We want a small wind-up mantel clock in the shape of a house, hours and minutes only, for gift shops and jewellers. It should look like a piece of silver on the shelf. Plan for 20,000 a year. It has to leave the factory at about 45 euros, or the shops won't touch it. It stands in an ordinary heated living room, dry but dusty, on shelves that are no bigger than they need to be: keep it within 105 mm wide, 60 mm deep and 130 mm high as it stands, and under 600 g so it posts cheaply.

The owner winds it once a day, and people forget, so I want at least 28 hours from one winding, in no more than 8 turns and with no more than 0.15 N m at the fingers. Somebody will always force it, so 0.3 N m at the end of the winding mustn't break anything. Winding, setting the hands and correcting the rate are all done by hand, without tools, and with nothing loose to get lost. Once corrected it should keep within 5 minutes a day, and the owner needs at least 10 minutes a day of correction each way. It gets picked up and dusted, and shelves slope, so it must keep going when lifted and when standing 5 degrees out of level. A repairer must be able to get the works out with ordinary hand tools and without harming the silver.

We're a normal clock and metalware factory: wood and plastics shops, lathes, presses, milling, grinding, gear cutting, heat treatment, wire work and benches for assembly. Foundries, die casters, platers, glass cutters, spring makers and fastener dealers are all within reach. Pick what suits.

# The design

**What a day's winding asks for**

Three demands pull against each other: a day and more of running, a light hand on the key, and a small, light house. I start with the gearing. A great wheel of 52 teeth on a centre pinion of 8 turns once in 6.5 hours, so five turns of the key give 32.5 hours. That leaves 4.5 hours over the 28 and three turns under the limit.

The time-keeper can be a pendulum or a balance. A pendulum of 80 mm would fit the height, but it goes out of beat on a sloping shelf and stops when someone lifts the clock. So it is a balance with a hairspring. For the escapement a jewelled lever runs with less friction, but at 45 euros I can't pay for set stones. I take a pin lever: hard steel pins of 0.5 mm pressed into a stamped brass lever, working on a stamped 14-tooth escape wheel. The train from the centre wheel is 64:8, 60:8 and 60:8, which is 450:1, and 450 x 14 x 2 gives 12,600 beats an hour.

**A works that comes out in one piece**

Plates screwed straight into the house would save a pressing, but the repairer would then dismantle the clock inside its silver. I put the works in a drawn brass cup of 51 mm, the common 2-inch insert size, which slides in from the front through a 51.4 mm bore. Its shoulder bears on the front wall, a 60 mm cover bears on the back wall, and two M2 nuts pull them together. A rib in the case enters a notch in the cup and keeps the dial upright.

The whole permitted envelope is tempting for a bigger dial. But 11% more each way is 1.23 times the surface, and a 530 g clock that grows throughout at the same wall thickness reaches about 650 g. I stay at 92.4 mm wide and 114.8 mm high.

The house itself could be soldered from sheet, with separate mouldings. At 20,000 a year a zinc die casting is cheaper: roof, walls, base and feet come from one shot, with a core from below and four slides that part on the corners of the mouldings. The body alone, cast solid round its bore, would weigh over 0.7 kg, so it is hollow, with walls from 1.5 mm at the foot to about 2.4 mm at the eaves, where the core's draft thickens them. Two cast columns stand under the gable, each screwed from below and bonded at the top. Case and columns are buffed, coppered and silver plated.

**Spring and train between two plates**

The works has two brass plates, 49.6 mm across and 16.5 mm apart on four pillars. A mainspring in a toothed barrel would be tidier, but it needs a drum, a lid and a hook more. I leave the spring open: its inner end hooks on the winding arbor and its outer loop goes round a pillar. Two steel dowels keep its spreading coils off the centre arbor and the third wheel.

The strip is 9 x 0.22 x 800 mm. Its rate is E b t³ / 12L x 2π = 12.86 N mm a turn. After 32.5 hours it still stands 3.2 turns up, so wound five turns it gives 8.2 x 12.86 = 105 N mm, and after 28 hours 50 N mm.

The spacing of the plates follows from the stack: spring, great wheel with its ratchet, centre wheel, then the friction spring and its collar. The centre wheel is cut a little smaller than its partners' rule (shift -0.65 instead of -0.5), because the great wheel pushes it toward the third pinion.

Wheels are blanked brass, hobbed in stacks. The train's pinions are tool steel, hobbed and hardened, with any pivots ground. The third and fourth wheels are only 0.5 mm thick, so each is riveted on a collet whose bore is 3 mm long. Plates are blanked, then drilled and reamed in a jig, because the pivot holes decide the meshing. The lever's pivots run in small tongues of the plates, which are bent to set the depth of the pallets. That is cheaper than holding the depth by tolerance.

**Balance and correction**

The hairspring is 0.32 x 0.04 mm with 134 mm working: E w t³ / 12L = 0.0026 N mm per radian. At 1.75 swings a second that needs 21.6 g mm², which a 15 mm brass balance gives. The staff has cone ends in two hardened cups, and the back cup is a screw that sets the end play.

Two curb pins on a regulator hold the outer coil. The regulator moves 42 degrees each way at 5.8 mm radius, which is 4.25 mm of spring. Half of 4.25/134 is 1.6%, or 22 to 23 minutes a day. Its tongue comes through a curved slot in the cover, and the slot's ends stop it.

**Hands on the back**

A loose key gets lost, so the key stays on the arbor. A ring of this size that stood out stiffly would make the clock 62 mm deep, so it folds, and the depth is 53.7 mm. The stem screws on with a left-handed M3 thread, which winding tightens. The setting knob sits on the centre arbor. A three-legged spring presses on the centre wheel and slips when the knob is turned, while the escapement holds the train. The hands are geared 30:10 and 32:8, which is 12:1.

**Bought parts and assembly**

I buy the mainspring with its loop, the hairspring on its collet, the hard pins, taper pins, glass, dowels, screws, nuts and washers.

Pillars, dowels and the front bearing cup go into the front plate first. Then come mainspring, winding arbor, train, lever, balance and the centre arbor, and the back plate is lowered and screwed down. The hairspring is fed between the curb pins and pinned in its stud. Knob, hand gearing, dial and hands follow. The works goes into the cup with spacer ring, glass and bezel, and three tabs of the bezel are pushed in behind the cup's shoulder. The insert slides into the finished case; cover, nuts and key close it.

**Check against the brief**

- Size: met, 92.4 x 53.7 x 114.8 mm with the key folded, within 105 x 60 x 130.
- Mass: met by calculation, 530 g against 600.
- 28 hours: the gearing gives 32.5, but whether the balance still swings well on 50 N mm depends on friction. To be tested.
- Winding: met after 32.5 hours, 5 turns of 8. A forgotten clock runs on, and a slack spring takes 8.2, so the turns from a standstill must be counted. The spring asks 0.105 N m of the 0.15; friction and strip tolerance are still to be added.
- 0.3 N m at the key: to be tested. The arbor's 2.2 mm neck is the worst place in the steel: 143 MPa in torsion and about 130 MPa from the thread's pull combine to some 280 MPa, against a yield of about 340. The hook sees 48 MPa in shear, the strip beside its eye 76, the pillar's neck about 60. The ring's wire sees about 60 in bending and some twist besides, and soldering leaves it soft; the stem's cheeks beside it are only 0.6 mm thick. These and the click, which catches the load on release, must still be worked out, and samples must be forced.
- By hand, nothing loose: met for the key and the knob in normal use, but a key forced the wrong way unscrews and can come off, so its thread still needs a removable locking adhesive. The regulator's tongue stands only 0.3 mm proud of the cover as pressed, so whether a fingernail moves it well is to be tested. The setting torque, about 9 mN m, is an estimate to be tested.
- 5 minutes a day: to be tested, and my main doubt. I estimate a loss of about 2 minutes over the first day as the spring runs down, and more than the target if friction is 1.4 times what I assume. Then the curb pins' play must shrink or the mainspring's pull be evened out. A plain steel hairspring also loses about 10 seconds a day per degree of warming.
- 10 minutes of correction: met by calculation, 22 to 23 each way.
- Lifting and a 5 degree slope: the balance and the lever's guard pin are there for this. To be tested.
- Works out: met. Unscrew the key and two nuts, and the insert slides forward with 1.2 mm between bezel and columns. Opening the insert itself means bending three tabs, which won't stand many repeats, so spare bezels must be supplied.
- Dust: not shown. Cup and glass shield the works, but nothing is sealed, and the cover is open 1.2 mm at the slot and 1 mm round the knob; it needs a dust test.
- 45 euros: not costed; parts and bench time must be priced before release. The pin lever, open spring, cast case and stamped parts serve it.

Other weak spots: with the regulator at full fast the hairspring clears its stud up to about 240 degrees of swing, and I expect 235 fully wound. Five degrees on an estimate is too little: the stud must be slimmed or moved out. The escape wheel, lever and centre wheel sit on short pressed seats. The columns' tops rely on epoxy. The grip of all these is to be tested.

design.py (build123d, millimetres) builds the pieces and their assembly, and ends with product, the parts list, where each made piece names the folder of its shop programs. Its other words: bodies: what moves as one, the first standing still; joins: how the copies of a body hold; joints: a tree, each at 0 in the pose drawn; flexible: thin and springy; stops: copies that meet at the end of a range; couples: gears, screws, belts and cables; followers: pushed along until they touch; springs: their two ends; order: each copy with the way it comes from, and how far; show: about six seconds of the product at work; set: formed after fitting; slack: loose by nature, but captive; pushed: stays until it is moved on; yearly: how many are made in a year; spec: the ratings, loads, sizes and flows of such a product; tolerances: datums, sizes and fits that matter, by piece. Part 1 of 2:

FILE: design.py
"""House-shaped mantel clock with a 30-hour pin-lever movement. Its back faces -y."""
from functools import cache
from math import acos, asin, atan2, cos, degrees, dist, pi, radians, sin, sqrt, tan

from build123d import *


def polar(r, angle, about=(0, 0)):
    return about[0] + r * cos(radians(angle)), about[1] + r * sin(radians(angle))


def bearing(a, b):
    return degrees(atan2(b[1] - a[1], b[0] - a[0]))


UP, DOWN = (Align.CENTER, Align.CENTER, Align.MIN), (Align.CENTER, Align.CENTER, Align.MAX)

# ---- Case
HALF_WIDTH, WALL_FOOT, EAVES, ROOF_SLOPE = 38.2, 19.4, 89, 24
BODY_DEPTH, PORCH = 29.5, 8
WALL, CAST_R, CORE_DRAFT, PORCH_DRAFT, PORCH_RISE = 1.5, 0.5, 0.7, 1, 3.2
FOOT, FOOT_HEIGHT, AXIS_HEIGHT = 12, 2, 63.4
CASE_BORE, BORE_CHAMFER, RIB_WIDTH, RIB_TIP, RIB_END = 51.4, 0.8, 2, 24.4, 3.4
FALL = tan(radians(ROOF_SLOPE))
DEPTH = BODY_DEPTH + PORCH
# Mouldings as (out from the wall, up); four numbers are an arc through the first pair to the second.
BASE_MOULDING = [(8, 0), (8, 1.3), (7.8, 1.8, 7.4, 2.1), (7.4, 7.6), (7.2, 7.9, 6.8, 8.1), (4.9, 9.1, 2.6, 9.6), (2.1, 10, 1.3, 10.3),
                 (1.3, 16.3), (1.9, 17.3, 1.1, 18.1), (0.6, 18.3), (0.4, 18.9, 0, WALL_FOOT)]
CORNICE = [(0, 0), (0.4, 0.4), (0.4, 1.7), (1.2, 2.6, 2.2, 3.6), (3, 4.5, 3.6, 5.7), (4.1, 6), (4.1, 6.5), (4.7, 6.9), (5, 7.8, 4.6, 8.8)]
BASE_HOLLOW = [(5.7, 0), (5.45, 5.8), (4, 7.2), (0.6, 7.9), (-0.6, 9.4), (-0.9, 16.6), (0.2 - WALL, 17.4)]
COLUMN_X, COLUMN_Y, COLUMN_BLOCK, COLUMN_D, COLUMN_THREAD = 33, BODY_DEPTH + 3.7, 6, 5.4, 5
COLUMN_PLAY = 0.15  # the line of epoxy that keeps the capital under the gable

# ---- Movement. Its pieces lie with z toward the back of the clock; z = 0 is the inner face of the front plate.
PLATE_Y = 22.6  # from the back of the case to that face
PLATE_D, PLATE_T, GAP, SHAKE = 49.6, 1.2, 16.5, 0.1  # SHAKE is the play at each end of an arbor
PLATE_BACK = GAP + PLATE_T
TIGHT, FREE = 0.02, 0.04  # shafts over or under their holes
PIVOT, SEAT, ROD_BORE, SLIM_SEAT, SLIM_BORE = 0.65, 1.5, 1.55, 1.2, 1.25
PIN_HOLE, PIN_HOLE_BAND, PIN, PIN_LENGTH = 0.49, [-0.005, 0], 0.5, 2.2  # the pins are 0.008 to 0.017 tight
PILLAR_D, PILLAR_RIVET, PILLAR_SPIGOT, PILLAR_THREAD = 4, 2.5, 3, 6.5
PILLARS = [polar(21.5, 55 + 90 * k) for k in range(4)]
STUDS = [(0, 20.6), (0, -20.6)]
STUD_END = PLATE_Y + 2.8
STUD_COLLAR, STUD_RIVET = 2.6, 2
SCREW, SCREW_PITCH, SCREW_LENGTH = 2, 0.4, 6  # M2
KEY_THREAD, KEY_PITCH = 3, 0.5  # M3 left-handed

# Gear pairs as (module, wheel teeth, pinion leaves). A turn of the great wheel lasts 6.5 hours; the escape wheel turns 450 times an hour: 12,600 beats.
GREAT_PAIR, CENTRE_PAIR, TRAIN_PAIR = (0.4, 52, 8), (0.3, 64, 8), (0.3, 60, 8)
CANNON_PAIR, HOUR_PAIR = (0.4, 30, 10), (0.4, 32, 8)  # 12 to 1
SHIFT, LEAF_ADDENDUM, BACKLASH = 0.5, 0.8, 0.04
CENTRE_SHIFT = 0.65  # the centre wheel is cut smaller, because the great wheel presses it toward the third pinion
WHEEL_T, TRAIN_T = 0.8, 0.5  # the third and fourth wheels are the thin ones
BOSS_D, BOSS_LENGTH, BOSS_LIP = 3.2, 2 * SEAT, 0.2  # the collet on which each of them is riveted


def span(pair):
    return pair[0] * (pair[1] + pair[2]) / 2


CENTRE = (0, 0)
KEY = polar(span(GREAT_PAIR), 90)
BALANCE_ANGLE = -4
BALANCE = polar(15.6, BALANCE_ANGLE)
THIRD = polar(span(CENTRE_PAIR), 217)
FOURTH = polar(span(TRAIN_PAIR), -43, THIRD)
ESCAPE = polar(span(TRAIN_PAIR), -12, FOURTH)
MINUTE = polar(span(CANNON_PAIR), 180)
DOWELS, DOWEL_LENGTH = [(-4.6, 2), (4.6, 2)], 8  # they keep the mainspring off the centre arbor and the third wheel
WINDOWS = [(-17, 0.5, 7), (-6.5, 16.5, 7), (8.5, 11, 7), (-6.5, -14.5, 5), (3.8, -12.4, 4)]  # x, y, diameter

# Front faces of what turns between the plates
FOURTH_Z, ROLLER_Z, ESCAPE_Z, THIRD_Z, LEVER_Z, GREAT_Z, BALANCE_Z, CENTRE_Z, HAIR_Z = 5, 7, 7.8, 8.4, 8.6, 9.8, 9.8, 13.2, 14.9

# Winding
GREAT_T, GREAT_BORE, CORE_D, SHANK_D, FRONT_JOURNAL, BACK_JOURNAL = 1.5, 5, 5.7, 4.1, 2, 3.7
HOOK, HOOK_W = [(2.5, -0.1), (3.35, 0.2), (3.3, -0.3), (2.4, -1.4)], 1.6  # the undercut lug that is raised from the arbor's core
RATCHET_Z, RATCHET_T, RATCHET_BORE, RATCHET_FLAT, RATCHET_PLAY, RATCHET_LIP = GREAT_Z + GREAT_T + 0.05, 0.8, 4.8, 1.85, 0.05, 5.4
RATCHET_TEETH, RATCHET_ROOT, RATCHET_TIP, LIP_T = 16, 3.8, 4.5, 0.25
CLICK_PIVOT, CLICK_EYE, CLICK_RIVET, CLICK_SHOULDER, CLICK_HEAD = (4.8, -5), 1.6, 1.2, 0.95, 3.6
WIRE_D, WIRE_R, WIRE_TIP, WIRE_HOOK, WIRE_HOLE, WIRE_BEND, WIRE_LEG = 0.4, 6.2, -10, 150, 0.5, 0.6, GREAT_T
WIRE_START, WIRE_END = WIRE_TIP - 3, WIRE_HOOK - degrees(atan2(WIRE_BEND, WIRE_R))
FULCRUM, KEEPER = polar(WIRE_R + WIRE_D / 2 + SEAT / 2, 100), polar(7.9, -4)  # the keeper's head holds the wire's tip down beside the click
RIVETS = [CLICK_PIVOT, FULCRUM, KEEPER]
MAIN_W, MAIN_T, MAIN_Z, MAIN_COILS, MAIN_OUTER, MAIN_EYE, WIND_TURNS = 9, 0.22, 0.3, 18, 10.05, 3, 5  # 105 N mm wound, 46 after 30 hours
KEY_SEAT, RELIEF_D, RELIEF_W, ARBOR_END = PLATE_BACK + 0.5, 2.2, 1.5, PLATE_Y + 0.4

# Setting friction
COLLAR_D, COLLAR_T, CENTRE_SEAT, PINION_Z = 2.7, 1.4, 2.4, GREAT_Z - 0.4
QUILL_D, QUILL_Z = 2.5, 5  # the centre pinion runs on as a pipe toward the front plate, for a long bearing on its arbor
STAR_T, STAR_R, STAR_LEG, STAR_HUB, STAR_BEND, STAR_RADIUS, STAR_RISE = 0.2, 8.3, 2.5, 2.1, 2.5, 2, 0.8
STAR_ANGLE, STAR_Z = degrees(asin(STAR_RISE / (STAR_R - STAR_BEND))), CENTRE_Z + WHEEL_T + STAR_RISE

# Escapement
ESCAPE_TEETH, ESCAPE_T, ESCAPE_REST = 14, 0.4, 6.3
ESCAPE_TOOTH = [(5.3, 2.6), (5.95, 0), (6.5, 7.5), (5.3, 11)]  # (radius, degrees): foot, locking corner, heel, back
PALLET_R, PALLET_ANGLE, LEVER_SPAN, BANK = 6.25, 1.25 * 360 / ESCAPE_TEETH, 7.1, 10.6
LINE = bearing(ESCAPE, BALANCE)
LEVER = polar(LEVER_SPAN, LINE, ESCAPE)
PALLETS = [polar(PALLET_R, side * PALLET_ANGLE, (-LEVER_SPAN, 0)) for side in (1, -1)]
LEVER_T, LEVER_NECK, FORK_ROOT, FORK_END, FORK_SLOT, HORN = 0.6, 0.9, 6.4, 7.25, 0.56, (7.55, 0.85)
GUARD_AT, GUARD_TIP, GUARD_DROP, GUARD_BEND = 5.7, 7.4, 1.2, 0.6
ROLLER_R, CRESCENT_R, CRESCENT_AT, IMPULSE_R = 1.8, 0.75, 2.05, 2.1
DEPTHING_W, DEPTHING_SLOT, DEPTHING_LENGTH = 1.6, 1.2, 4  # the tongue in each plate that is bent to set the pallets' depth
BALANCE_D, BALANCE_RIM, BALANCE_T = 15, 1.3, 0.8
SWING, KNOCK = 220, 360  # its usual swing, and where the impulse pin comes round to the back of the horn
CUP_SHANK, CUP_DEPTH, FRONT_CUP, BACK_CUP, LOCK_NUT_T = 2.5, 0.5, 2, GAP - 0.2, 1
HAIR_W, HAIR_T, HAIR_COILS, HAIR_INNER, HAIR_OUTER, HAIR_TAIL, CURB_R = 0.32, 0.04, 7, 1.4, 3.75, 6, 5.8
HAIR_END, HAIR_CURVE, COLLET_BORE, COLLET_Z = 260, 160, 1, HAIR_Z - 0.6
HAIR_STUD_D, HAIR_HOLE, HAIR_OFFSET, HAIR_MIDDLE = 2.2, 0.6, 0.24, HAIR_Z + HAIR_W / 2
HAIR_STUD = polar(HAIR_STUD_D / 2, HAIR_END + 90, polar(CURB_R + HAIR_OFFSET, HAIR_END, BALANCE))

# Regulator
SLOT_R, SLOT_W, SLOT_HALF, SLOT_ANGLE = 9.8, 1.2, 42, BALANCE_ANGLE + 180
REGULATOR_T, REGULATOR_EYE, REGULATOR_RING, REGULATOR_ARM, TONGUE_W, TONGUE_END = 0.4, 5, 0.7, 1.6, 0.9, PLATE_Y - 0.7
CURB_ANGLE, CURB_STAGGER, CURB_SPACING, CURB_END = 20, 6, PIN + 0.07, HAIR_Z - 0.5  # two pins that leave 0.07 for the hairspring
CURB_HOLE, CURB_BODY, CURB_TIP, CURB_SLOT = 0.55, 1, 1.2, 2.2
CURB_PINS = [polar(CURB_R + side * CURB_SPACING / 2, side * CURB_STAGGER - CURB_ANGLE) for side in (1, -1)]
BUSH_END = PLATE_BACK + 0.95

# Dial side
MINUTE_Z, HOUR_Z, DIAL_Z, DIAL_T, HOUR_HAND_Z, MINUTE_HAND_Z, HAND_T = -2.2, -3.6, -4.7, 0.5, -5.8, -6.8, 0.6
PIPE_SEAT, PIPE_NOSE, DIAL_HOLE = 3, 2.5, 3
DIAL_FEET = [polar(23, 10 + 120 * k) for k in range(3)]
TICK_R, HOUR_TICK, MINUTE_TICK = 21, (4, 0.9), (1.5, 0.4)
TICKS = [(6 * k, *(MINUTE_TICK if k % 5 else HOUR_TICK)) for k in range(60)]
HANDS_AT = 10 + 8 / 60

# Holes of the plates as (place, diameter): the reamed ones, and those for rivets
TRAIN_HOLES = [(at, PIVOT) for at in (THIRD, FOURTH, ESCAPE, LEVER)]
FRONT_BEARINGS = [*TRAIN_HOLES, (CENTRE, FRONT_JOURNAL), (KEY, FRONT_JOURNAL), (BALANCE, CUP_SHANK)]
BACK_BEARINGS = [*TRAIN_HOLES, (CENTRE, SLIM_BORE), (KEY, BACK_JOURNAL), (BALANCE, BACK_JOURNAL)]
FRONT_HOLES = [*FRONT_BEARINGS, *[(at, SEAT) for at in DIAL_FEET], *[(at, SEAT - TIGHT) for at in (*DOWELS, MINUTE)]]
BACK_HOLES = [*BACK_BEARINGS, (HAIR_STUD, SEAT), *[(at, PILLAR_SPIGOT) for at in PILLARS]]
FRONT_RIVETS, BACK_RIVETS = [(at, PILLAR_RIVET) for at in PILLARS], [(at, STUD_RIVET) for at in STUDS]

# Casing: middle lines of the pressings as (radius, z)
SHEET, DRAW_R = 0.5, 1.25
CASE_BACK, CASE_FRONT = PLATE_Y, PLATE_Y - BODY_DEPTH
CUP_R, CUP_FLOOR, CUP_STEP = (51 - SHEET) / 2, PLATE_BACK + STUD_COLLAR + SHEET / 2, CASE_FRONT - SHEET / 2
GLASS_D, GLASS_T, GLASS_BACK = 56, 1.5, CASE_FRONT - 2 * SHEET
GLASS_FRONT = GLASS_BACK - GLASS_T
COVER_D, COVER_FACE, MOUTH_R = 60, CASE_BACK - 1, 28.5
COVER = [(0, COVER_FACE - SHEET / 2), (24.8, COVER_FACE - SHEET / 2), (25.2, CASE_BACK + 1.3), (29.2, CASE_BACK + SHEET / 2), (COVER_D / 2, CASE_BACK + SHEET / 2)]
CUP = [(0, CUP_FLOOR), (CUP_R, CUP_FLOOR), (CUP_R, CUP_STEP), (MOUTH_R, CUP_STEP), (MOUTH_R, CUP_STEP - 3)]  # 51 mm insert cup
SPACER = [(0, DIAL_Z - 0.7), (23, DIAL_Z - 0.7), (25.2, CUP_STEP - SHEET), (27.2, CUP_STEP - SHEET)]
SKIRT_R, SKIRT_FOLD = MOUTH_R + SHEET + 0.1, CUP_STEP - DRAW_R + 0.3
BEZEL = [(0, GLASS_FRONT - SHEET / 2), (25.2, GLASS_FRONT - SHEET / 2), (27, GLASS_FRONT - 2.2), (SKIRT_R, GLASS_FRONT - 2.2), (SKIRT_R, CASE_FRONT - 0.3)]
BEZEL_TAB, TAB_W = [*BEZEL[:-1], (SKIRT_R, SKIRT_FOLD), polar(0.9, 120, (SKIRT_R, SKIRT_FOLD))], 6
NOTCH_D, NOTCH_AT = 3.5, (0, CUP_R - 0.4, CUP_FLOOR - 0.4)
SPACER_HOLE, BEZEL_HOLE, BEARING_HOLE = 43.6, 48.4, 7
KEY_HOLE, KNOB_HOLE, STUD_HOLE = 6.4, 7.4, 2.4
WASHER_D, WASHER_T = 6, 0.5
KNOB_D, KNOB_Z, KNOB_END, KNOB_SEAT = 5.4, PLATE_BACK + 0.8, CASE_BACK + 2.5, CASE_BACK + 0.4
STEM_D, STEM_NECK, RING_Z, RING_HOLE = 5.8, 4.4, CASE_BACK + 5.7, 3.2
STEM_THREAD, STEM_SHOULDER = 5.4, RING_Z - 0.6  # the shoulder stops the folded ring above the stud and the knob
RING_R, RING_WIRE, RING_DROP, RING_LIFT = 5, 2.4, 4.75, 0.25


def steps(start, *rows, lead=0.1):
    """Outline (radius, z) of a stepped round piece from rows of (diameter, up to z), its ends chamfered."""
    points = []
    for d, end in rows:
        points += [(d / 2, start), (d / 2, end)]
        start = end
    (r0, z0), (r1, z1) = points[0], points[-1]
    return [(r0 - lead, z0), (r0, z0 + lead), *points[1:-1], (r1, z1 - lead), (r1 - lead, z1)]


def pivoted(*rows):
    """An arbor between the plates, with a pivot at each end."""
    return steps(0.3 - PLATE_T, (PIVOT - FREE, SHAKE), *rows, (PIVOT - FREE, PLATE_BACK - 0.4))


def colleted(wheel_z):
    """Rows of an arbor up to its leaves, against which the wheel's collet is pressed."""
    shoulder = wheel_z + TRAIN_T + BOSS_LIP
    return (BODY, shoulder - BOSS_LENGTH), (HUB, shoulder)


def tooth_shift(pair, pinion=False):
    return SHIFT if pinion else -CENTRE_SHIFT if pair == CENTRE_PAIR else -SHIFT


def tip_d(pair, pinion=False):
    return pair[0] * (pair[2] + 2 * (SHIFT + LEAF_ADDENDUM) if pinion else pair[1] + 2 * (1 + tooth_shift(pair)))


# Outlines of the turned and headed pieces
BODY, HUB, LEAVES, END = SEAT - 0.1, SEAT + TIGHT, tip_d(TRAIN_PAIR, True), GAP - SHAKE
THIRD_PINION = pivoted(*colleted(THIRD_Z), (LEAVES, CENTRE_Z + 1.3), (BODY, END))
FOURTH_PINION = pivoted(*colleted(FOURTH_Z), (LEAVES, THIRD_Z + 1.4), (BODY, END))
ESCAPE_PINION = pivoted((BODY, FOURTH_Z - 0.6), (LEAVES, ESCAPE_Z), (HUB, ESCAPE_Z + ESCAPE_T), (BODY, END))
WHEEL_COLLET = steps(-TRAIN_T - BOSS_LIP, (BOSS_D - 0.3, -TRAIN_T), (CENTRE_SEAT + TIGHT, 0), (BOSS_D, BOSS_LENGTH - TRAIN_T - BOSS_LIP))
NECK_Z = ESCAPE_Z - 0.4  # the lever's arbor is necked where the escape teeth pass
LEVER_ARBOR = pivoted((BODY, NECK_Z), (LEVER_NECK, LEVER_Z), (HUB, LEVER_Z + LEVER_T), (2.2, LEVER_Z + 1.4), (BODY, END))
CENTRE_PINION = steps(QUILL_Z, (QUILL_D, PINION_Z), (tip_d(GREAT_PAIR, True), CENTRE_Z), (CENTRE_SEAT + TIGHT, CENTRE_Z + WHEEL_T + 0.1))
MINUTE_PINION = steps(DIAL_Z + DIAL_T + 0.2, (tip_d(HOUR_PAIR, True), MINUTE_Z), (CENTRE_SEAT + TIGHT, -PLATE_T - 0.05))
CANNON_PINION = steps(MINUTE_Z - 0.4, (tip_d(CANNON_PAIR, True), -PLATE_T - 0.2))
HOUR_PIPE = steps(HOUR_HAND_Z - 0.1, (PIPE_NOSE + TIGHT, DIAL_Z + DIAL_T + 0.1), (4, HOUR_Z), (PIPE_SEAT + TIGHT, HOUR_Z + WHEEL_T + 0.1))
# The minute hand, the cannon pinion and the friction spring with its collar are each pressed up to a shoulder.
CENTRE_ARBOR = steps(MINUTE_HAND_Z - 0.2, (SLIM_SEAT + TIGHT, MINUTE_HAND_Z + HAND_T), (HUB, CANNON_PINION[-1][1]), (FRONT_JOURNAL - FREE, SHAKE), (QUILL_D, QUILL_Z),
                     (ROD_BORE - 0.06, STAR_Z), (SLIM_SEAT + TIGHT, KNOB_SEAT), lead=0.15)
COLLAR = steps(0, (COLLAR_D, COLLAR_T))
WINDING_ARBOR = steps(-PLATE_T, (FRONT_JOURNAL - FREE, SHAKE), (CORE_D, GREAT_Z - 0.05), (GREAT_BORE - FREE, RATCHET_Z),
                      (RATCHET_BORE - 2 * RATCHET_PLAY, RATCHET_Z + RATCHET_T), (RATCHET_LIP, RATCHET_Z + RATCHET_T + LIP_T), (SHANK_D, END),
                      (BACK_JOURNAL - FREE, KEY_SEAT), (RELIEF_D, KEY_SEAT + RELIEF_W), (KEY_THREAD, ARBOR_END), lead=0.3)
TIP_R, TIP_PLAY, STAFF_CONE = 0.04, 0.03, 1.1
STAFF_FRONT, STAFF_BACK = FRONT_CUP - CUP_DEPTH + TIP_R + TIP_PLAY, BACK_CUP + CUP_DEPTH - TIP_R - TIP_PLAY
STAFF_STEPS = steps(STAFF_FRONT + STAFF_CONE, (BODY, ROLLER_Z), (HUB, ROLLER_Z + WHEEL_T), (2.2, BALANCE_Z), (HUB, BALANCE_Z + BALANCE_T), (BODY, COLLET_Z),
                    (COLLET_BORE + TIGHT, STAFF_BACK - STAFF_CONE), lead=0)
BALANCE_STAFF = [(TIP_R, STAFF_FRONT), *STAFF_STEPS[1:-1], (TIP_R, STAFF_BACK)]
BEARING_CUP = steps(-PLATE_T, (CUP_SHANK + TIGHT, 0), (3.4, FRONT_CUP), lead=0.2)
BEARING_SCREW = steps(BACK_CUP, (SCREW, BUSH_END + LOCK_NUT_T + 0.8), lead=0.25)
BEARING_BUSH = steps(GAP, (BACK_JOURNAL + TIGHT, PLATE_BACK), (REGULATOR_EYE + 0.09, PLATE_BACK + REGULATOR_T + 0.05), (6.2, BUSH_END), lead=0.2)
SPRING_STUD = steps(HAIR_Z - 0.9, (HAIR_STUD_D, GAP), (HUB, PLATE_BACK))
PILLAR = steps(-PLATE_T - 0.4, (3.4, -PLATE_T), (PILLAR_RIVET - FREE, 0), (PILLAR_D, GAP), (PILLAR_SPIGOT - FREE, PLATE_BACK - 0.2), lead=0.2)
STUD_THREAD = PLATE_BACK + STUD_COLLAR + 1.5 * SCREW_PITCH
STUD = steps(GAP - 0.4, (2.9, GAP), (STUD_RIVET - FREE, PLATE_BACK), (4, PLATE_BACK + STUD_COLLAR), (SCREW - 0.65 * SCREW_PITCH, STUD_THREAD), (SCREW, STUD_END), lead=0.2)
DIAL_FOOT = steps(DIAL_Z - 0.3, (2.2, DIAL_Z), (SEAT - FREE, DIAL_Z + DIAL_T), (2.6, -PLATE_T), (HUB, 0))
RIVET = steps(-GREAT_T - 0.3, (1.8, -GREAT_T), (CLICK_RIVET - FREE, 0), (SEAT, CLICK_SHOULDER), (CLICK_HEAD, CLICK_SHOULDER + 0.5))
CURB_PIN = steps(-REGULATOR_T - 0.2, (2 * CURB_HOLE, -REGULATOR_T), (CURB_HOLE - FREE, 0), (CURB_BODY, PLATE_BACK - CURB_END - CURB_TIP), (PIN, PLATE_BACK - CURB_END))
# Outlines of the knob and the key's stem
KNOB = steps(KNOB_Z, (4, CASE_BACK - 1), (KNOB_D, KNOB_END), lead=0.3)
KEY_STEM = steps(KEY_SEAT, (STEM_D, STEM_SHOULDER), (STEM_NECK, RING_Z + 2.5), lead=0.2)


def spiral(inner, outer, coils):
    """Half circles that grow from inner to outer, as moves of (degrees, radius)."""
    return [(180, inner + (outer - inner) * k / (2 * coils - 1)) for k in range(2 * coils)]


def course(start, heading, moves):
    """The middle line of a bent strip or wire; a move is a straight length, or (degrees, radius)."""
    with BuildLine() as line:
        at, way = Vector(start), Vector(polar(1, heading))
        for move in moves:
            part = JernArc(at, way, move[1], move[0]) if isinstance(move, tuple) else Line(at, at + way * move)
            at, way = part @ 1, part % 1
    return line.wire()

# The mainspring runs from its eye on the arbor's hook, clockwise outward in ever closer coils, to a riveted loop round the second pillar
EYE_PLAY, NECK_R, LAP, LAP_LENGTH, LAP_RIVET = 0.2, 6, 2 * MAIN_T + 0.02, 3.6, 1.6
EYE_R = (PILLAR_D + MAIN_T) / 2 + EYE_PLAY
NECK_ANGLE = degrees(acos((NECK_R - EYE_R + LAP - MAIN_T) / (NECK_R + EYE_R)))
MAIN_INNER, MAIN_LEAD, MAIN_EYE_ANGLE = (CORE_D + MAIN_T) / 2 + 0.02, 70, -22
MAIN_START, MAIN_HEADING = polar(MAIN_INNER, MAIN_LEAD), MAIN_LEAD - 90
MAIN_RADII = [MAIN_INNER + (MAIN_OUTER - MAIN_INNER) * (k / (2 * MAIN_COILS - 1)) ** 0.68 for k in (0, *range(2 * MAIN_COILS))]
MAIN_LAST = MAIN_OUTER - EYE_R
MAIN_TAIL = sqrt(dist(KEY, PILLARS[1]) ** 2 - MAIN_LAST ** 2)
MAIN_MOVES = [(-MAIN_LEAD, MAIN_INNER), *[(-180, (a + b) / 2) for a, b in zip(MAIN_RADII, MAIN_RADII[1:])], MAIN_TAIL - EYE_PLAY,
              *[(-90 - NECK_ANGLE / 2, EYE_R)] * 2, (NECK_ANGLE, NECK_R), LAP_LENGTH]
LAP_AT = MAIN_TAIL - EYE_PLAY - (EYE_R + NECK_R) * sin(radians(NECK_ANGLE)) - LAP_LENGTH / 2
LAP_PLACE = Location((MAIN_LAST + EYE_R + MAIN_T / 2, -LAP_AT, MAIN_W / 2), (0, 90, 0))
MAIN_ANGLE = bearing(KEY, PILLARS[1]) - bearing(CENTRE, (MAIN_LAST, -MAIN_TAIL))
# The hairspring runs from the collet, anticlockwise outward, to a round last curve in which the regulator works, and straight on through the stud.
HAIR_LAST = HAIR_INNER + (HAIR_OUTER - HAIR_INNER) * 2 * HAIR_COILS / (2 * HAIR_COILS - 1)
HAIR_MOVES = [*spiral(HAIR_INNER, HAIR_OUTER, HAIR_COILS), (180, (HAIR_LAST + CURB_R) / 2), (HAIR_CURVE, CURB_R), HAIR_TAIL]
HAIR_ANGLE = HAIR_END - HAIR_CURVE - 180


# ---- Shapes that several pieces share
def turned(outline, bore=0):
    with BuildPart() as piece:
        with BuildSketch(Plane.XZ):
            Polygon((bore / 2, outline[0][1]), *outline, (bore / 2, outline[-1][1]), align=None)
        revolve(axis=Axis.Z)
    return piece.part


def pressed(middle):
    with BuildPart() as piece:
        with BuildSketch(Plane.XZ):
            with BuildLine():
                FilletPolyline(*middle, radius=DRAW_R)
            trace(line_width=SHEET)
        revolve(axis=Axis.Z)
    return piece.part


def strip(path, thickness, width):
    with BuildPart() as piece:
        with BuildSketch(Plane(path @ 0, x_dir=(0, 0, 1), z_dir=path % 0)):
            Rectangle(width, thickness, align=(Align.MIN, Align.CENTER))
        sweep(path=path)
    return piece.part


def teeth(pair, pinion=False):
    """Section of a wheel or a pinion, with a tooth on +x."""
    module, count, shift = pair[0], pair[2 if pinion else 1], tooth_shift(pair, pinion)
    pressure = radians(20)
    base, root, tip = module * count / 2 * cos(pressure), module * (count / 2 + shift - 1.25), tip_d(pair, pinion) / 2
    thick = (pi / 2 + 2 * shift * tan(pressure) - BACKLASH / module) / count + tan(pressure) - pressure

    def flank(r, side, ahead=0):
        roll = acos(min(base / r, 1))
        return polar(r, ahead + side * degrees(thick - tan(roll) + roll))

    low = max(base, root)
    with BuildLine() as tooth:
        for side in (-1, 1):
            ThreePointArc(*(flank(r, side) for r in (low, (low + tip) / 2, tip)))
            if root < low:
                Line(flank(root, side), flank(low, side))
        RadiusArc(flank(tip, -1), flank(tip, 1), -tip)
        RadiusArc(flank(root, 1), flank(root, -1, 360 / count), -root)
    return Face(Wire([edge.rotate(Axis.Z, 360 * k / count) for k in range(count) for edge in tooth.edges()]))


def crossings(hub, rim, arms, width):
    """The openings between a wheel's arms."""
    with BuildSketch() as section:
        Circle(rim)
        Circle(hub, mode=Mode.SUBTRACT)
        with PolarLocations(0, arms):
            Rectangle(2 * rim, width, align=(Align.MIN, Align.CENTER), mode=Mode.SUBTRACT)
        fillet(section.vertices(), 0.5)
    return section.sketch


def arc_slot(radius, width, middle, half):
    with BuildSketch() as section:
        with BuildLine(mode=Mode.PRIVATE) as path:
            CenterArc(BALANCE, radius, middle - half, 2 * half)
        SlotArc(path.wire(), width)
    return section.sketch


def wheel(pair, bore, hub=0, rim=0, arms=4, thickness=WHEEL_T):
    with BuildPart() as piece:
        with BuildSketch():
            add(teeth(pair))
            Circle(bore / 2, mode=Mode.SUBTRACT)
            if hub:
                add(crossings(hub, rim, arms, 1.3), mode=Mode.SUBTRACT)
        extrude(amount=thickness)
    return piece.part


def leaves_between(outline):
    widest = max(r for r, z in outline)
    heights = [z for r, z in outline if r > widest - 0.15]
    return min(heights), max(heights)


def pinion(outline, pair, bore=0):
    with BuildPart() as piece:
        add(turned(outline, bore))
        with BuildSketch(Plane.XY.offset(outline[0][1])):
            add(teeth(pair, True))
        extrude(amount=outline[-1][1] - outline[0][1], mode=Mode.INTERSECT)
    return piece.part


def moulding(rows, place):
    """A section that is moulded on both sides, mirrored about the middle of the case; place turns (out, up) into a point."""
    points = [place(*rows[0])]
    with BuildSketch() as section:
        with BuildLine():
            for row in rows[1:]:
                points.append(place(*row[-2:]))
                ThreePointArc(points[-2], place(*row[:2]), points[-1]) if len(row) == 4 else Line(*points[-2:])
            Polyline(points[-1], (0, points[-1][1]), (0, points[0][1]), points[0])
        make_face()
        mirror(about=Plane.YZ)
    return section.sketch


def mitred(rows):
    """A moulding that runs round the four sides of the base."""
    with BuildPart() as block:
        with BuildSketch(Plane.XZ):
            add(moulding(rows, lambda out, up: (HALF_WIDTH + out, up)))
        extrude(amount=2 * DEPTH, both=True)
        with BuildSketch(Plane.YZ):
            with Locations((DEPTH / 2, 0)):
                add(moulding(rows, lambda out, up: (DEPTH / 2 + out, up)))
        extrude(amount=2 * HALF_WIDTH, both=True, mode=Mode.INTERSECT)
    return block.part


def rake(x, up=0):
    """Height at x of a line that lies up above the foot of the raking cornice."""
    return EAVES + up + (HALF_WIDTH - abs(x)) * FALL


def gable(half, bottom, up):
    return [(-half, bottom), (half, bottom), (half, rake(half, up)), (0, rake(0, up)), (-half, rake(half, up))]


# ---- Case
@cache
def case_hollow():
    """The room inside, open below."""
    floor, top = BASE_HOLLOW[-1][1], CORNICE[-1][-1] - 2.6
    with BuildPart() as hollow:
        with BuildSketch(Plane.XY.offset(floor)):
            with Locations((0, BODY_DEPTH / 2)):
                RectangleRounded(2 * (HALF_WIDTH - WALL - 0.1), BODY_DEPTH - 2 * WALL, 2)
        extrude(amount=rake(0, top) - floor, taper=CORE_DRAFT)
        with BuildSketch(Plane.XZ):
            Polygon(*gable(HALF_WIDTH, 0, top), align=None)
        extrude(amount=-DEPTH, mode=Mode.INTERSECT)
        fillet(hollow.edges().filter_by_position(Axis.Z, EAVES, 2 * EAVES), CAST_R)
        add(mitred(BASE_HOLLOW))
    return hollow.part


def porch():
    """The room in front of the dial, under the gable."""
    with BuildPart() as pediment:
        with BuildSketch(Plane.XZ.offset(-BODY_DEPTH)):
            Polygon(*gable(HALF_WIDTH - WALL, AXIS_HEIGHT, PORCH_RISE), align=None)
        extrude(amount=2 * PORCH, dir=(0, 1, 0), taper=-PORCH_DRAFT)
        fillet(pediment.edges(), CAST_R)
    with BuildPart() as room:
        with BuildSketch(Plane.YZ):
            with Locations((BODY_DEPTH, WALL_FOOT)):
                RectangleRounded(2 * PORCH, EAVES - WALL_FOOT, CAST_R, align=Align.MIN)
        extrude(amount=2 * HALF_WIDTH, both=True)
        add(pediment.part)
    return room.part


def make_case():
    with BuildPart() as roof:
        with BuildSketch(Plane.YZ):
            with Locations((DEPTH / 2, rake(0))):
                add(moulding([(0, -rake(0)), *CORNICE], lambda out, up: (DEPTH / 2 + out, up)))
        extrude(amount=1.5 * HALF_WIDTH, dir=(1, 0, -FALL))
        mirror(about=Plane.YZ)
        with BuildSketch(Plane.XZ):
            add(moulding([(0, -EAVES + WALL_FOOT), *CORNICE, (0, 40)], lambda out, up: (HALF_WIDTH + out, rake(HALF_WIDTH + out, up))))
        extrude(amount=2 * DEPTH, both=True, mode=Mode.INTERSECT)
    with BuildPart() as case:
        add(roof.part)
        add(mitred(BASE_MOULDING))
        with BuildSketch(Plane.XY):  # what is left of the rim makes the feet
            with Locations((0, DEPTH / 2)):
                reach = BASE_MOULDING[0][0] - FOOT
                Rectangle(2 * (HALF_WIDTH + reach), 2 * DEPTH)
                Rectangle(4 * HALF_WIDTH, DEPTH + 2 * reach)
        extrude(amount=FOOT_HEIGHT, mode=Mode.SUBTRACT)
        add(porch(), mode=Mode.SUBTRACT)
        add(case_hollow(), mode=Mode.SUBTRACT)
        with Locations(Location((0, BODY_DEPTH, AXIS_HEIGHT), (-90, 0, 0))):
            CounterSinkHole(CASE_BORE / 2, CASE_BORE / 2 + BORE_CHAMFER, BODY_DEPTH, 90)
        with BuildSketch(Plane.XY.offset(AXIS_HEIGHT + RIB_TIP)):  # this rib keeps the dial upright
            with Locations((0, WALL)):
                Rectangle(RIB_WIDTH, RIB_END - WALL, align=(Align.CENTER, Align.MIN))
        extrude(amount=rake(0, CORNICE[-1][-1] - 2) - AXIS_HEIGHT - RIB_TIP, taper=-CORE_DRAFT)
        with Locations(*[(side * COLUMN_X, COLUMN_Y, WALL_FOOT) for side in (1, -1)]):
            Hole(STUD_HOLE / 2, 3)
    return case.part


def make_column():
    height, r = rake(COLUMN_X, PORCH_RISE) - WALL_FOOT - COLUMN_PLAY, COLUMN_D / 2
    neck = height - 4
    with BuildPart() as column:
        with BuildSketch(Plane.XZ):
            with BuildLine():
                Polyline((r - 0.1, 2.5), (0, 2.5), (0, neck), (r - 0.1, neck))
                ThreePointArc((r - 0.1, 2.5), (r + 0.25, 3.4), (r - 0.2, 4.3))
                ThreePointArc((r - 0.2, 4.3), (r - 0.25, neck / 2), (r - 0.6, neck - 4))
                ThreePointArc((r - 0.6, neck - 4), (r - 0.2, neck - 3.5), (r - 0.6, neck - 3))
                Line((r - 0.6, neck - 3), (r - 0.6, neck - 1.6))
                ThreePointArc((r - 0.6, neck - 1.6), (r + 0.15, neck - 0.8), (r - 0.1, neck))
            make_face()
        revolve(axis=Axis.Z)
        half = COLUMN_BLOCK / 2
        with BuildSketch(Plane.XZ):
            Rectangle(COLUMN_BLOCK, 2.5, align=(Align.CENTER, Align.MIN))
            Polygon((-half, neck), (half, neck), (half, height - half * FALL), (-half, height + half * FALL), align=None)
        extrude(amount=half, both=True)
        Cylinder(SCREW / 2, COLUMN_THREAD, align=UP, mode=Mode.SUBTRACT)
        Cylinder((SCREW - SCREW_PITCH) / 2, COLUMN_THREAD + 1.5, align=UP, mode=Mode.SUBTRACT)
    return column.part


def control_holes(slot_width):
    with BuildSketch() as holes:
        Circle(KNOB_HOLE / 2)
        with Locations(KEY):
            Circle(KEY_HOLE / 2)
        with Locations(*STUDS):
            Circle(STUD_HOLE / 2)
        add(arc_slot(SLOT_R, slot_width, SLOT_ANGLE, SLOT_HALF))
    return holes.sketch


def make_back_cover():  # drawn as pressed; the nuts dish it 0.3 down onto the cup, which clamps the case
    with BuildPart() as cover:
        add(pressed(COVER))
        extrude(control_holes(SLOT_W), amount=CASE_BACK, mode=Mode.SUBTRACT)
    return cover.part


def cup_holes():  # the balance's bearing screw is reached through the last one
    with BuildSketch() as holes:
        add(control_holes(2 * SLOT_W))
        with Locations(BALANCE):
            Circle(BEARING_HOLE / 2)
    return holes.sketch


def make_cup():
    with BuildPart() as cup:
        add(pressed(CUP))
        extrude(cup_holes(), amount=CASE_BACK, mode=Mode.SUBTRACT)
        with Locations(NOTCH_AT):  # for the rib of the case
            Cylinder(NOTCH_D / 2, 6, rotation=(-45, 0, 0), mode=Mode.SUBTRACT)
    return cup.part


def make_spacer_ring():
    with BuildPart() as ring:
        add(pressed(SPACER))
        Hole(SPACER_HOLE / 2)
    return ring.part


def bezel_shell():
    with BuildPart() as bezel:
        add(pressed(BEZEL))
        Hole(BEZEL_HOLE / 2)
    return bezel.part


def make_bezel():  # three tabs of the skirt are pushed in behind the cup's shoulder
    with BuildPart() as zones:
        with Locations((0, 0, SKIRT_FOLD - 0.5)), PolarLocations(SKIRT_R, 3, 30):
            Box(3, TAB_W, 3, align=UP)
    with BuildPart() as bezel:
        add(bezel_shell())
        add(zones.part, mode=Mode.SUBTRACT)
        add(pressed(BEZEL_TAB) & zones.part)
    return bezel.part


def make_glass():
    return turned(steps(GLASS_FRONT, (GLASS_D, GLASS_BACK), lead=0.2))


def make_key_stem():
    with BuildPart() as stem:
        add(turned(KEY_STEM))
        with Locations((0, 0, KEY_SEAT)):
            Cylinder(KEY_THREAD / 2, STEM_THREAD, align=UP, mode=Mode.SUBTRACT)
            Cylinder((KEY_THREAD - KEY_PITCH) / 2, STEM_THREAD + 1, align=UP, mode=Mode.SUBTRACT)
        with Locations((0, 0, RING_Z)):
            Cylinder(RING_HOLE / 2, STEM_D, rotation=(0, 90, 0), mode=Mode.SUBTRACT)
    return stem.part


def make_key_ring(radius=RING_R):
    """A closed ring, its butt silver-soldered; on a larger radius it is the ring before fitting, open on +y."""
    arc = 360 * RING_R / radius
    with BuildPart() as ring:
        with BuildSketch(Plane.XZ.rotated((0, 0, -90 - arc / 2))):
            with Locations((radius, 0)):
                Circle(RING_WIRE / 2)
        revolve(axis=Axis.Z, revolution_arc=arc)
    return ring.part


def make_setting_knob():  # its knurl is not drawn
    with BuildPart() as knob:
        add(turned(KNOB))
        with Locations((0, 0, KNOB_Z)):
            Cylinder(SLIM_SEAT / 2, KNOB_SEAT - KNOB_Z + 0.6, align=UP, mode=Mode.SUBTRACT)
    return knob.part


# ---- Frame
def plate(holes):
    with BuildPart() as piece:
        Cylinder(PLATE_D / 2, PLATE_T, align=UP)
        for at, d in [*holes, *[((x, y), d) for x, y, d in WINDOWS]]:
            with Locations(at):
                Hole(d / 2)
        with BuildSketch(Plane((*LEVER, 0), x_dir=(*polar(1, LINE + 90), 0), z_dir=(0, 0, 1))):
            side = (DEPTHING_W + DEPTHING_SLOT) / 2
            with BuildLine(mode=Mode.PRIVATE) as path:
                Line((DEPTHING_LENGTH, side), (0, side))
                CenterArc((0, 0), side, 90, 180)
                Line((0, -side), (DEPTHING_LENGTH, -side))
            SlotArc(path.wire(), DEPTHING_SLOT)
        extrude(amount=PLATE_T, mode=Mode.SUBTRACT)
    return piece.part


def make_front_plate(holes=FRONT_HOLES):
    return plate(holes + FRONT_RIVETS)


def make_back_plate(holes=BACK_HOLES):
    with BuildPart() as piece:
        add(plate(holes + BACK_RIVETS))
        extrude(arc_slot(CURB_R, CURB_SLOT, SLOT_ANGLE - CURB_ANGLE, SLOT_HALF + CURB_STAGGER - 1), amount=PLATE_T, mode=Mode.SUBTRACT)
    return piece.part


def make_pillar():
    with BuildPart() as pillar:
        add(turned(PILLAR))
        with Locations((0, 0, PILLAR[-1][1])):
            Hole(SCREW / 2, PILLAR_THREAD)
            Hole((SCREW - SCREW_PITCH) / 2, PILLAR_THREAD + 1)
    return pillar.part


def make_stud():
    return turned(STUD)


# ---- Winding
def make_mainspring():  # drawn after 32 hours' run: free, it stands 3.2 turns more open, so right down it spreads against the guard dowels
    with BuildPart() as spring:
        add(strip(course(MAIN_START, MAIN_HEADING, MAIN_MOVES), MAIN_T, MAIN_W))
        with Locations(LAP_PLACE):
            Cylinder(LAP_RIVET / 2, 3 * LAP, mode=Mode.SUBTRACT)
        with BuildSketch(Plane((0, 0, MAIN_W / 2), z_dir=(*polar(1, MAIN_EYE_ANGLE), 0))):
            Circle(MAIN_EYE / 2)
        extrude(amount=MAIN_INNER + MAIN_T, mode=Mode.SUBTRACT)
    return spring.part


def flatted(outline):
    """The winding arbor with the flat that drives the ratchet."""
    with BuildPart() as arbor:
        add(turned(outline))
        with Locations((RATCHET_FLAT, 0, RATCHET_Z)):
            Box(CORE_D, CORE_D, GAP, align=(Align.MIN, Align.CENTER, Align.MIN), mode=Mode.SUBTRACT)
    return arbor.part


def make_winding_arbor():
    with BuildPart() as arbor:
        add(flatted(WINDING_ARBOR))
        with BuildSketch(Plane.XY.offset(MAIN_Z + MAIN_W / 2)):  # the chisel's notch, from which the hook is raised
            Polygon(HOOK[0], (2.6, 1.4), HOOK[1], align=None)
        extrude(amount=HOOK_W / 2, both=True, mode=Mode.SUBTRACT)
        with BuildSketch(Plane.XY.offset(MAIN_Z + MAIN_W / 2)):
            Polygon(*HOOK[::-1], align=None)
        extrude(amount=HOOK_W / 2, both=True)
    return arbor.part


def make_great_wheel():
    with BuildPart() as piece:
        extrude(teeth(GREAT_PAIR), amount=GREAT_T)
        Hole(GREAT_BORE / 2)
        with Locations(*RIVETS):
            Hole(CLICK_RIVET / 2)
        with Locations(polar(WIRE_R, WIRE_HOOK)):
            Hole(WIRE_HOLE / 2)
    return piece.part


def make_ratchet():
    with BuildPart() as ratchet:
        with BuildSketch():
            Polygon(*[polar(r, 360 * k / RATCHET_TEETH + lag) for k in range(RATCHET_TEETH) for r, lag in ((RATCHET_ROOT, 0), (RATCHET_TIP, 0), (RATCHET_TIP, 3))], align=None)
        extrude(amount=RATCHET_T)
        with BuildSketch():
            Circle(RATCHET_BORE / 2)
            split(bisect_by=Plane.YZ.offset(RATCHET_FLAT + RATCHET_PLAY), keep=Keep.BOTTOM)
        extrude(amount=RATCHET_T, mode=Mode.SUBTRACT)
    return ratchet.part

def make_click():
    """It lies about the ratchet's axis, with its nose against the tooth on +x."""
    back = WIRE_R - WIRE_D / 2
    with BuildPart() as click:
        with BuildSketch():
            Polygon((RATCHET_ROOT + 0.05, 0), (4.45, -1.8), (3.8, -3.6), CLICK_PIVOT, (6.6, -4.6), (5.7, -2.4), polar(back - 0.1, WIRE_TIP - 4), polar(back, WIRE_TIP), (5.4, 0), align=None)
            with Locations(CLICK_PIVOT):
                Circle(1.9)
                Circle(CLICK_EYE / 2, mode=Mode.SUBTRACT)
        extrude(amount=RATCHET_T)
    return click.part


def make_click_rivet():
    return turned(RIVET)


def make_click_spring():
    """An arc of wire about the ratchet's axis, with one end turned down into the great wheel."""
    with BuildPart() as spring:
        with BuildLine() as path:
            arc = CenterArc((0, 0, 0), WIRE_R, WIRE_START, WIRE_END - WIRE_START)
            bend = TangentArc(arc @ 1, arc @ 1 + (arc % 1) * WIRE_BEND - (0, 0, WIRE_BEND), tangent=arc % 1)
            Line(bend @ 1, bend @ 1 - (0, 0, WIRE_LEG))
        with BuildSketch(Plane(arc @ 0, z_dir=arc % 0)):
            Circle(WIRE_D / 2)
        sweep(path=path.wire())
    return spring.part


# ---- Train
def make_centre_arbor():
    return turned(CENTRE_ARBOR)


def make_collar():
    return turned(COLLAR, SLIM_SEAT)


def make_centre_pinion():
    return pinion(CENTRE_PINION, GREAT_PAIR, ROD_BORE)


def make_centre_wheel(bore=CENTRE_SEAT):
    return wheel(CENTRE_PAIR, bore, 2.8, 7.2)


def make_friction_spring():
    """Three legs, bent down onto the centre wheel's rim."""
    with BuildPart() as leg:
        with BuildSketch(Plane.XZ):
            with BuildLine():
                FilletPolyline((0, STAR_T / 2), (STAR_BEND, STAR_T / 2), polar(STAR_R - STAR_BEND, -STAR_ANGLE, (STAR_BEND, STAR_T / 2)), radius=STAR_RADIUS + STAR_T / 2)
            trace(line_width=STAR_T)
        extrude(amount=STAR_LEG / 2, both=True)
    with BuildPart() as spring:
        Cylinder(STAR_HUB, STAR_T, align=UP)
        with PolarLocations(0, 3):
            add(leg.part)
        Hole(SLIM_SEAT / 2)
    return spring.part


def make_third_pinion():
    return pinion(THIRD_PINION, CENTRE_PAIR)


def make_fourth_pinion():
    return pinion(FOURTH_PINION, TRAIN_PAIR)


def make_escape_pinion():
    return pinion(ESCAPE_PINION, TRAIN_PAIR)


def make_train_wheel():
    return wheel(TRAIN_PAIR, CENTRE_SEAT, 2.4, 7.3, thickness=TRAIN_T)


def make_wheel_collet():
    """The wheel is pressed up to its shoulder, and its lip is riveted over."""
    return turned(WHEEL_COLLET, SEAT)


# ---- Escapement
def make_escape_wheel(outline=ESCAPE_TOOTH, bore=SEAT):
    pitch, (rim, foot) = 360 / ESCAPE_TEETH, outline[0]
    with BuildPart() as piece:
        with BuildSketch():
            with BuildLine():
                for k in range(ESCAPE_TEETH):
                    tooth = Polyline(*[polar(r, k * pitch + angle) for r, angle in outline])
                    RadiusArc(tooth @ 1, polar(rim, (k + 1) * pitch + foot), -rim)
            make_face()
            add(crossings(1.7, rim - 0.7, 3, 1.1), mode=Mode.SUBTRACT)
        extrude(amount=ESCAPE_T)
        Hole(bore / 2)
    return piece.part


def make_lever():
    """The horned fork points along +x; the tails behind the pallet pins poise it."""
    with BuildPart() as lever:
        with BuildSketch():
            Polygon((FORK_ROOT, 0), (FORK_ROOT, FORK_SLOT / 2), (FORK_END, FORK_SLOT / 2), HORN, (7.2, 1.05), (5.4, 0.7), (4.7, 0.4), (1.5, 0.4), (0.7, 1.2), (-1.3, 3.9),
                    (-3.4, 4.5), (-4.85, 4.2), (-4.75, 3.3), (-2.2, 2.6), (-1.3, 0.6), (-1.3, 0), align=None)
            mirror(about=Plane.XZ)
        extrude(amount=LEVER_T)
        Hole(SEAT / 2)
        with Locations(*PALLETS, (GUARD_AT, 0)):
            Hole(PIN_HOLE / 2)
    return lever.part


def make_lever_arbor():
    return turned(LEVER_ARBOR)


def make_guard_pin():
    """Drawn brass wire, driven into the lever, that reaches under the fork to the roller; it is bent to stand 0.1 off it at the banking."""
    with BuildPart() as guard:
        with BuildLine() as path:
            FilletPolyline((GUARD_AT, 0, LEVER_T), (GUARD_AT, 0, -GUARD_DROP), (GUARD_TIP, 0, -GUARD_DROP), radius=GUARD_BEND)
        with BuildSketch(Plane((GUARD_AT, 0, LEVER_T))):
            Circle(PIN / 2)
        sweep(path=path.wire())
    return guard.part


def make_roller():
    """The crescent on -x lets the guard pin by while the impulse pin is in the fork; it also poises that pin."""
    with BuildPart() as roller:
        with BuildSketch():
            Circle(ROLLER_R)
            with Locations((-CRESCENT_AT, 0)):
                Circle(CRESCENT_R, mode=Mode.SUBTRACT)
        extrude(amount=WHEEL_T)
        Hole(SEAT / 2)
    return roller.part


def make_balance_wheel(bore=SEAT):
    """The impulse pin stands in the arm on -x."""
    with BuildPart() as balance:
        with BuildSketch():
            Circle(BALANCE_D / 2)
            add(crossings(2.2, BALANCE_D / 2 - BALANCE_RIM, 3, 1.9).rotate(Axis.Z, 180), mode=Mode.SUBTRACT)
        extrude(amount=BALANCE_T)
        Hole(bore / 2)
        with Locations((-IMPULSE_R, 0)):
            Hole(PIN_HOLE / 2)
    return balance.part


def make_balance_staff():
    return turned(BALANCE_STAFF)


def make_bearing_cup():
    with BuildPart() as cup:
        add(turned(BEARING_CUP))
        with Locations((0, 0, FRONT_CUP)):
            Cone(0, CUP_DEPTH, CUP_DEPTH, align=DOWN, mode=Mode.SUBTRACT)
    return cup.part


def make_bearing_screw():
    with BuildPart() as screw:
        add(turned(BEARING_SCREW))
        with Locations((0, 0, BACK_CUP)):
            Cone(CUP_DEPTH, 0, CUP_DEPTH, align=UP, mode=Mode.SUBTRACT)
        with Locations((0, 0, BEARING_SCREW[-1][1])):
            Box(SCREW, 0.4, 0.6, align=DOWN, mode=Mode.SUBTRACT)
    return screw.part


def make_bearing_bush():
    """It carries the bearing screw inside and the regulator outside."""
    return turned(BEARING_BUSH, SCREW)


def make_hairspring():
    return strip(course((HAIR_INNER, 0), 90, HAIR_MOVES), HAIR_T, HAIR_W)


def make_hairspring_collet():
    """It is split, so that a blade in the slit turns it on the staff to set the beat."""
    with BuildPart() as collet:
        add(turned(steps(COLLET_Z - HAIR_Z, (2 * HAIR_INNER - HAIR_T, HAIR_W + 0.1), lead=0.05), COLLET_BORE))
        Box(2 * HAIR_INNER, 0.2, 2, align=(Align.MAX, Align.CENTER, Align.CENTER), mode=Mode.SUBTRACT)
    return collet.part


def make_hairspring_stud():
    """The spring lies as a chord across the hole, and with the taper pin fills it tight."""
    with BuildPart() as stud:
        add(turned(SPRING_STUD))
        with Locations((0, 0, HAIR_MIDDLE)):
            Cylinder(HAIR_HOLE / 2, 2 * HAIR_STUD_D, rotation=(0, 90, 0), mode=Mode.SUBTRACT)
    return stud.part


def regulator_eye():
    with BuildSketch() as eye:
        Circle(REGULATOR_EYE / 2 + REGULATOR_RING)
        Rectangle(SLOT_R - 2, REGULATOR_ARM, align=(Align.MIN, Align.CENTER))
        Polygon(CENTRE, polar(CURB_R + 1.3, -CURB_ANGLE - 15), polar(CURB_R + 1.3, -CURB_ANGLE), (CURB_R + 1, 0), align=None)
        Circle(REGULATOR_EYE / 2, mode=Mode.SUBTRACT)
        Rectangle(REGULATOR_EYE, 0.4, align=(Align.MAX, Align.CENTER), mode=Mode.SUBTRACT)
    return eye.sketch


def make_regulator():
    """The arm lies along +x: its tongue turns up into the cover's slot, its side carries the curb pins, and its split eye springs on the bush."""
    t = REGULATOR_T
    with BuildPart() as regulator:
        extrude(regulator_eye(), amount=t)
        with Locations(*CURB_PINS):
            Hole(CURB_HOLE / 2)
        with BuildSketch(Plane.XZ):
            with BuildLine():
                FilletPolyline((SLOT_R - 2, t / 2), (SLOT_R, t / 2), (SLOT_R, TONGUE_END - PLATE_BACK), radius=1.5 * t)
            trace(line_width=t)
        extrude(amount=TONGUE_W / 2, both=True)
    return regulator.part


def make_curb_pin():
    """Its shoulder is riveted up against the regulator; its slim tip is bent to set the hairspring's play."""
    return turned(CURB_PIN)


# ---- Dial side
def make_cannon_pinion():
    return pinion(CANNON_PINION, CANNON_PAIR, SEAT)


def make_minute_pinion():
    return pinion(MINUTE_PINION, HOUR_PAIR, ROD_BORE)


def make_minute_wheel():
    return wheel(CANNON_PAIR, CENTRE_SEAT)


def make_hour_wheel():
    return wheel(HOUR_PAIR, PIPE_SEAT)


def make_hour_pipe():
    return turned(HOUR_PIPE, ROD_BORE)


def make_dial():
    with BuildPart() as dial:
        Cylinder(PLATE_D / 2, DIAL_T, align=UP)
        Hole(DIAL_HOLE / 2)
        with Locations(*DIAL_FEET):
            Hole(SEAT / 2)
        with BuildSketch():
            for angle, length, width in TICKS:
                with Locations(polar(TICK_R - length / 2, angle)):
                    Rectangle(length, width, angle)
        extrude(amount=0.2, mode=Mode.SUBTRACT)
    return dial.part


def make_dial_foot():
    return turned(DIAL_FOOT)


def hand(length, spade, bore):
    with BuildPart() as piece:
        with BuildSketch():
            Polygon((-4.5, 0), (-4.5, 0.8), (0, 0.5), (0.6 * length, 0.4), (0.72 * length, spade / 2), (length, 0.25), (length, 0), align=None)
            mirror(about=Plane.XZ)
            Circle(bore / 2 + 1)
        extrude(amount=HAND_T)
        Hole(bore / 2)
    return piece.part


def make_hour_hand():
    return hand(14, 2.8, PIPE_NOSE)


def make_minute_hand():
    return hand(20, 1.5, SLIM_SEAT)


# ---- Standard parts
def make_screw():  # ISO 7045 M2 x 6
    with BuildPart() as screw:
        add(turned([(0.75, -SCREW_LENGTH), (1, 0.25 - SCREW_LENGTH), (1, 0), (2, 0), (2, 0.7), (1.2, 1.6)]))
        with Locations((0, 0, 1.6)):
            for size in ((2, 0.5), (0.5, 2)):
                Box(*size, 1, align=DOWN, mode=Mode.SUBTRACT)
    return screw.part


def hex_nut(d, flats, height):
    with BuildPart() as nut:
        with BuildSketch():
            RegularPolygon(flats / 2, 6, major_radius=False)
        extrude(amount=height)
        add(turned(steps(0, (1.16 * flats, height), lead=0.3), d), mode=Mode.INTERSECT)
    return nut.part


def make_nut():  # ISO 4032 M2
    return hex_nut(SCREW, 4, 1.6)


def make_lock_nut():  # ISO 4035 M2
    return hex_nut(SCREW, 4, LOCK_NUT_T)


def make_loop_rivet():  # solid rivet 1.6, as set
    with BuildPart() as rivet:
        with BuildSketch(Plane.XZ):
            with BuildLine():
                Polyline((0, 0.96), (0, -LAP / 2), (LAP_RIVET / 2, -LAP / 2), (LAP_RIVET / 2, 0), (1.4, 0))
                RadiusArc((1.4, 0), (0, 0.96), -1.5)
            make_face()
        revolve(axis=Axis.Z)
        mirror(about=Plane.XY.offset(-LAP / 2))
    return rivet.part


def make_washer():
    return turned(steps(0, (WASHER_D, WASHER_T)), 2.2)


def make_pin():  # hardened, polished pivot steel
    return turned(steps(0, (PIN, PIN_LENGTH), lead=0.05))


def make_taper_pin():  # brass clock pin, 1 in 50
    return turned([(0.235, 0), (0.275, 4)])


def make_dowel():  # ISO 2338 1.5 x 8
    return turned(steps(0, (SEAT, DOWEL_LENGTH), lead=0.15))


# ---- Assembly
MOVEMENT = Pos(0, PLATE_Y, AXIS_HEIGHT) * Rot(90, 0, 0)
BACK, FRONT, FLIP = [0, -1, 0], [0, 1, 0], Rot(180, 0, 0)


def put(at=CENTRE, z=0, angle=0):
    return MOVEMENT * Pos(*at, z) * Rot(0, 0, angle)


def point(at, z):
    return list(put(at, z).position)


def meshed(pinion_at, wheel_at, pair):
    """The angle at which a pinion turns a gap to its wheel, which turns a tooth to it."""
    return bearing(pinion_at, wheel_at) + 180 / pair[2]


def on(place, at):
    return tuple((place * Pos(*at)).position)


GREAT_PITCH = 360 / GREAT_PAIR[1]
GREAT_ANGLE = bearing(KEY, CENTRE) + GREAT_PITCH * round((MAIN_ANGLE - bearing(KEY, CENTRE)) / GREAT_PITCH)
GREAT = put(KEY, GREAT_Z + GREAT_T, MAIN_ANGLE)
LEVER_PLACE = put(LEVER, LEVER_Z, LINE)
BALANCE_PLACE = put(BALANCE, BALANCE_Z, LINE)
STUD_PLACE = put(HAIR_STUD, 0, HAIR_END + 90)
HAIR_PLACE = put(BALANCE, HAIR_Z, HAIR_ANGLE)
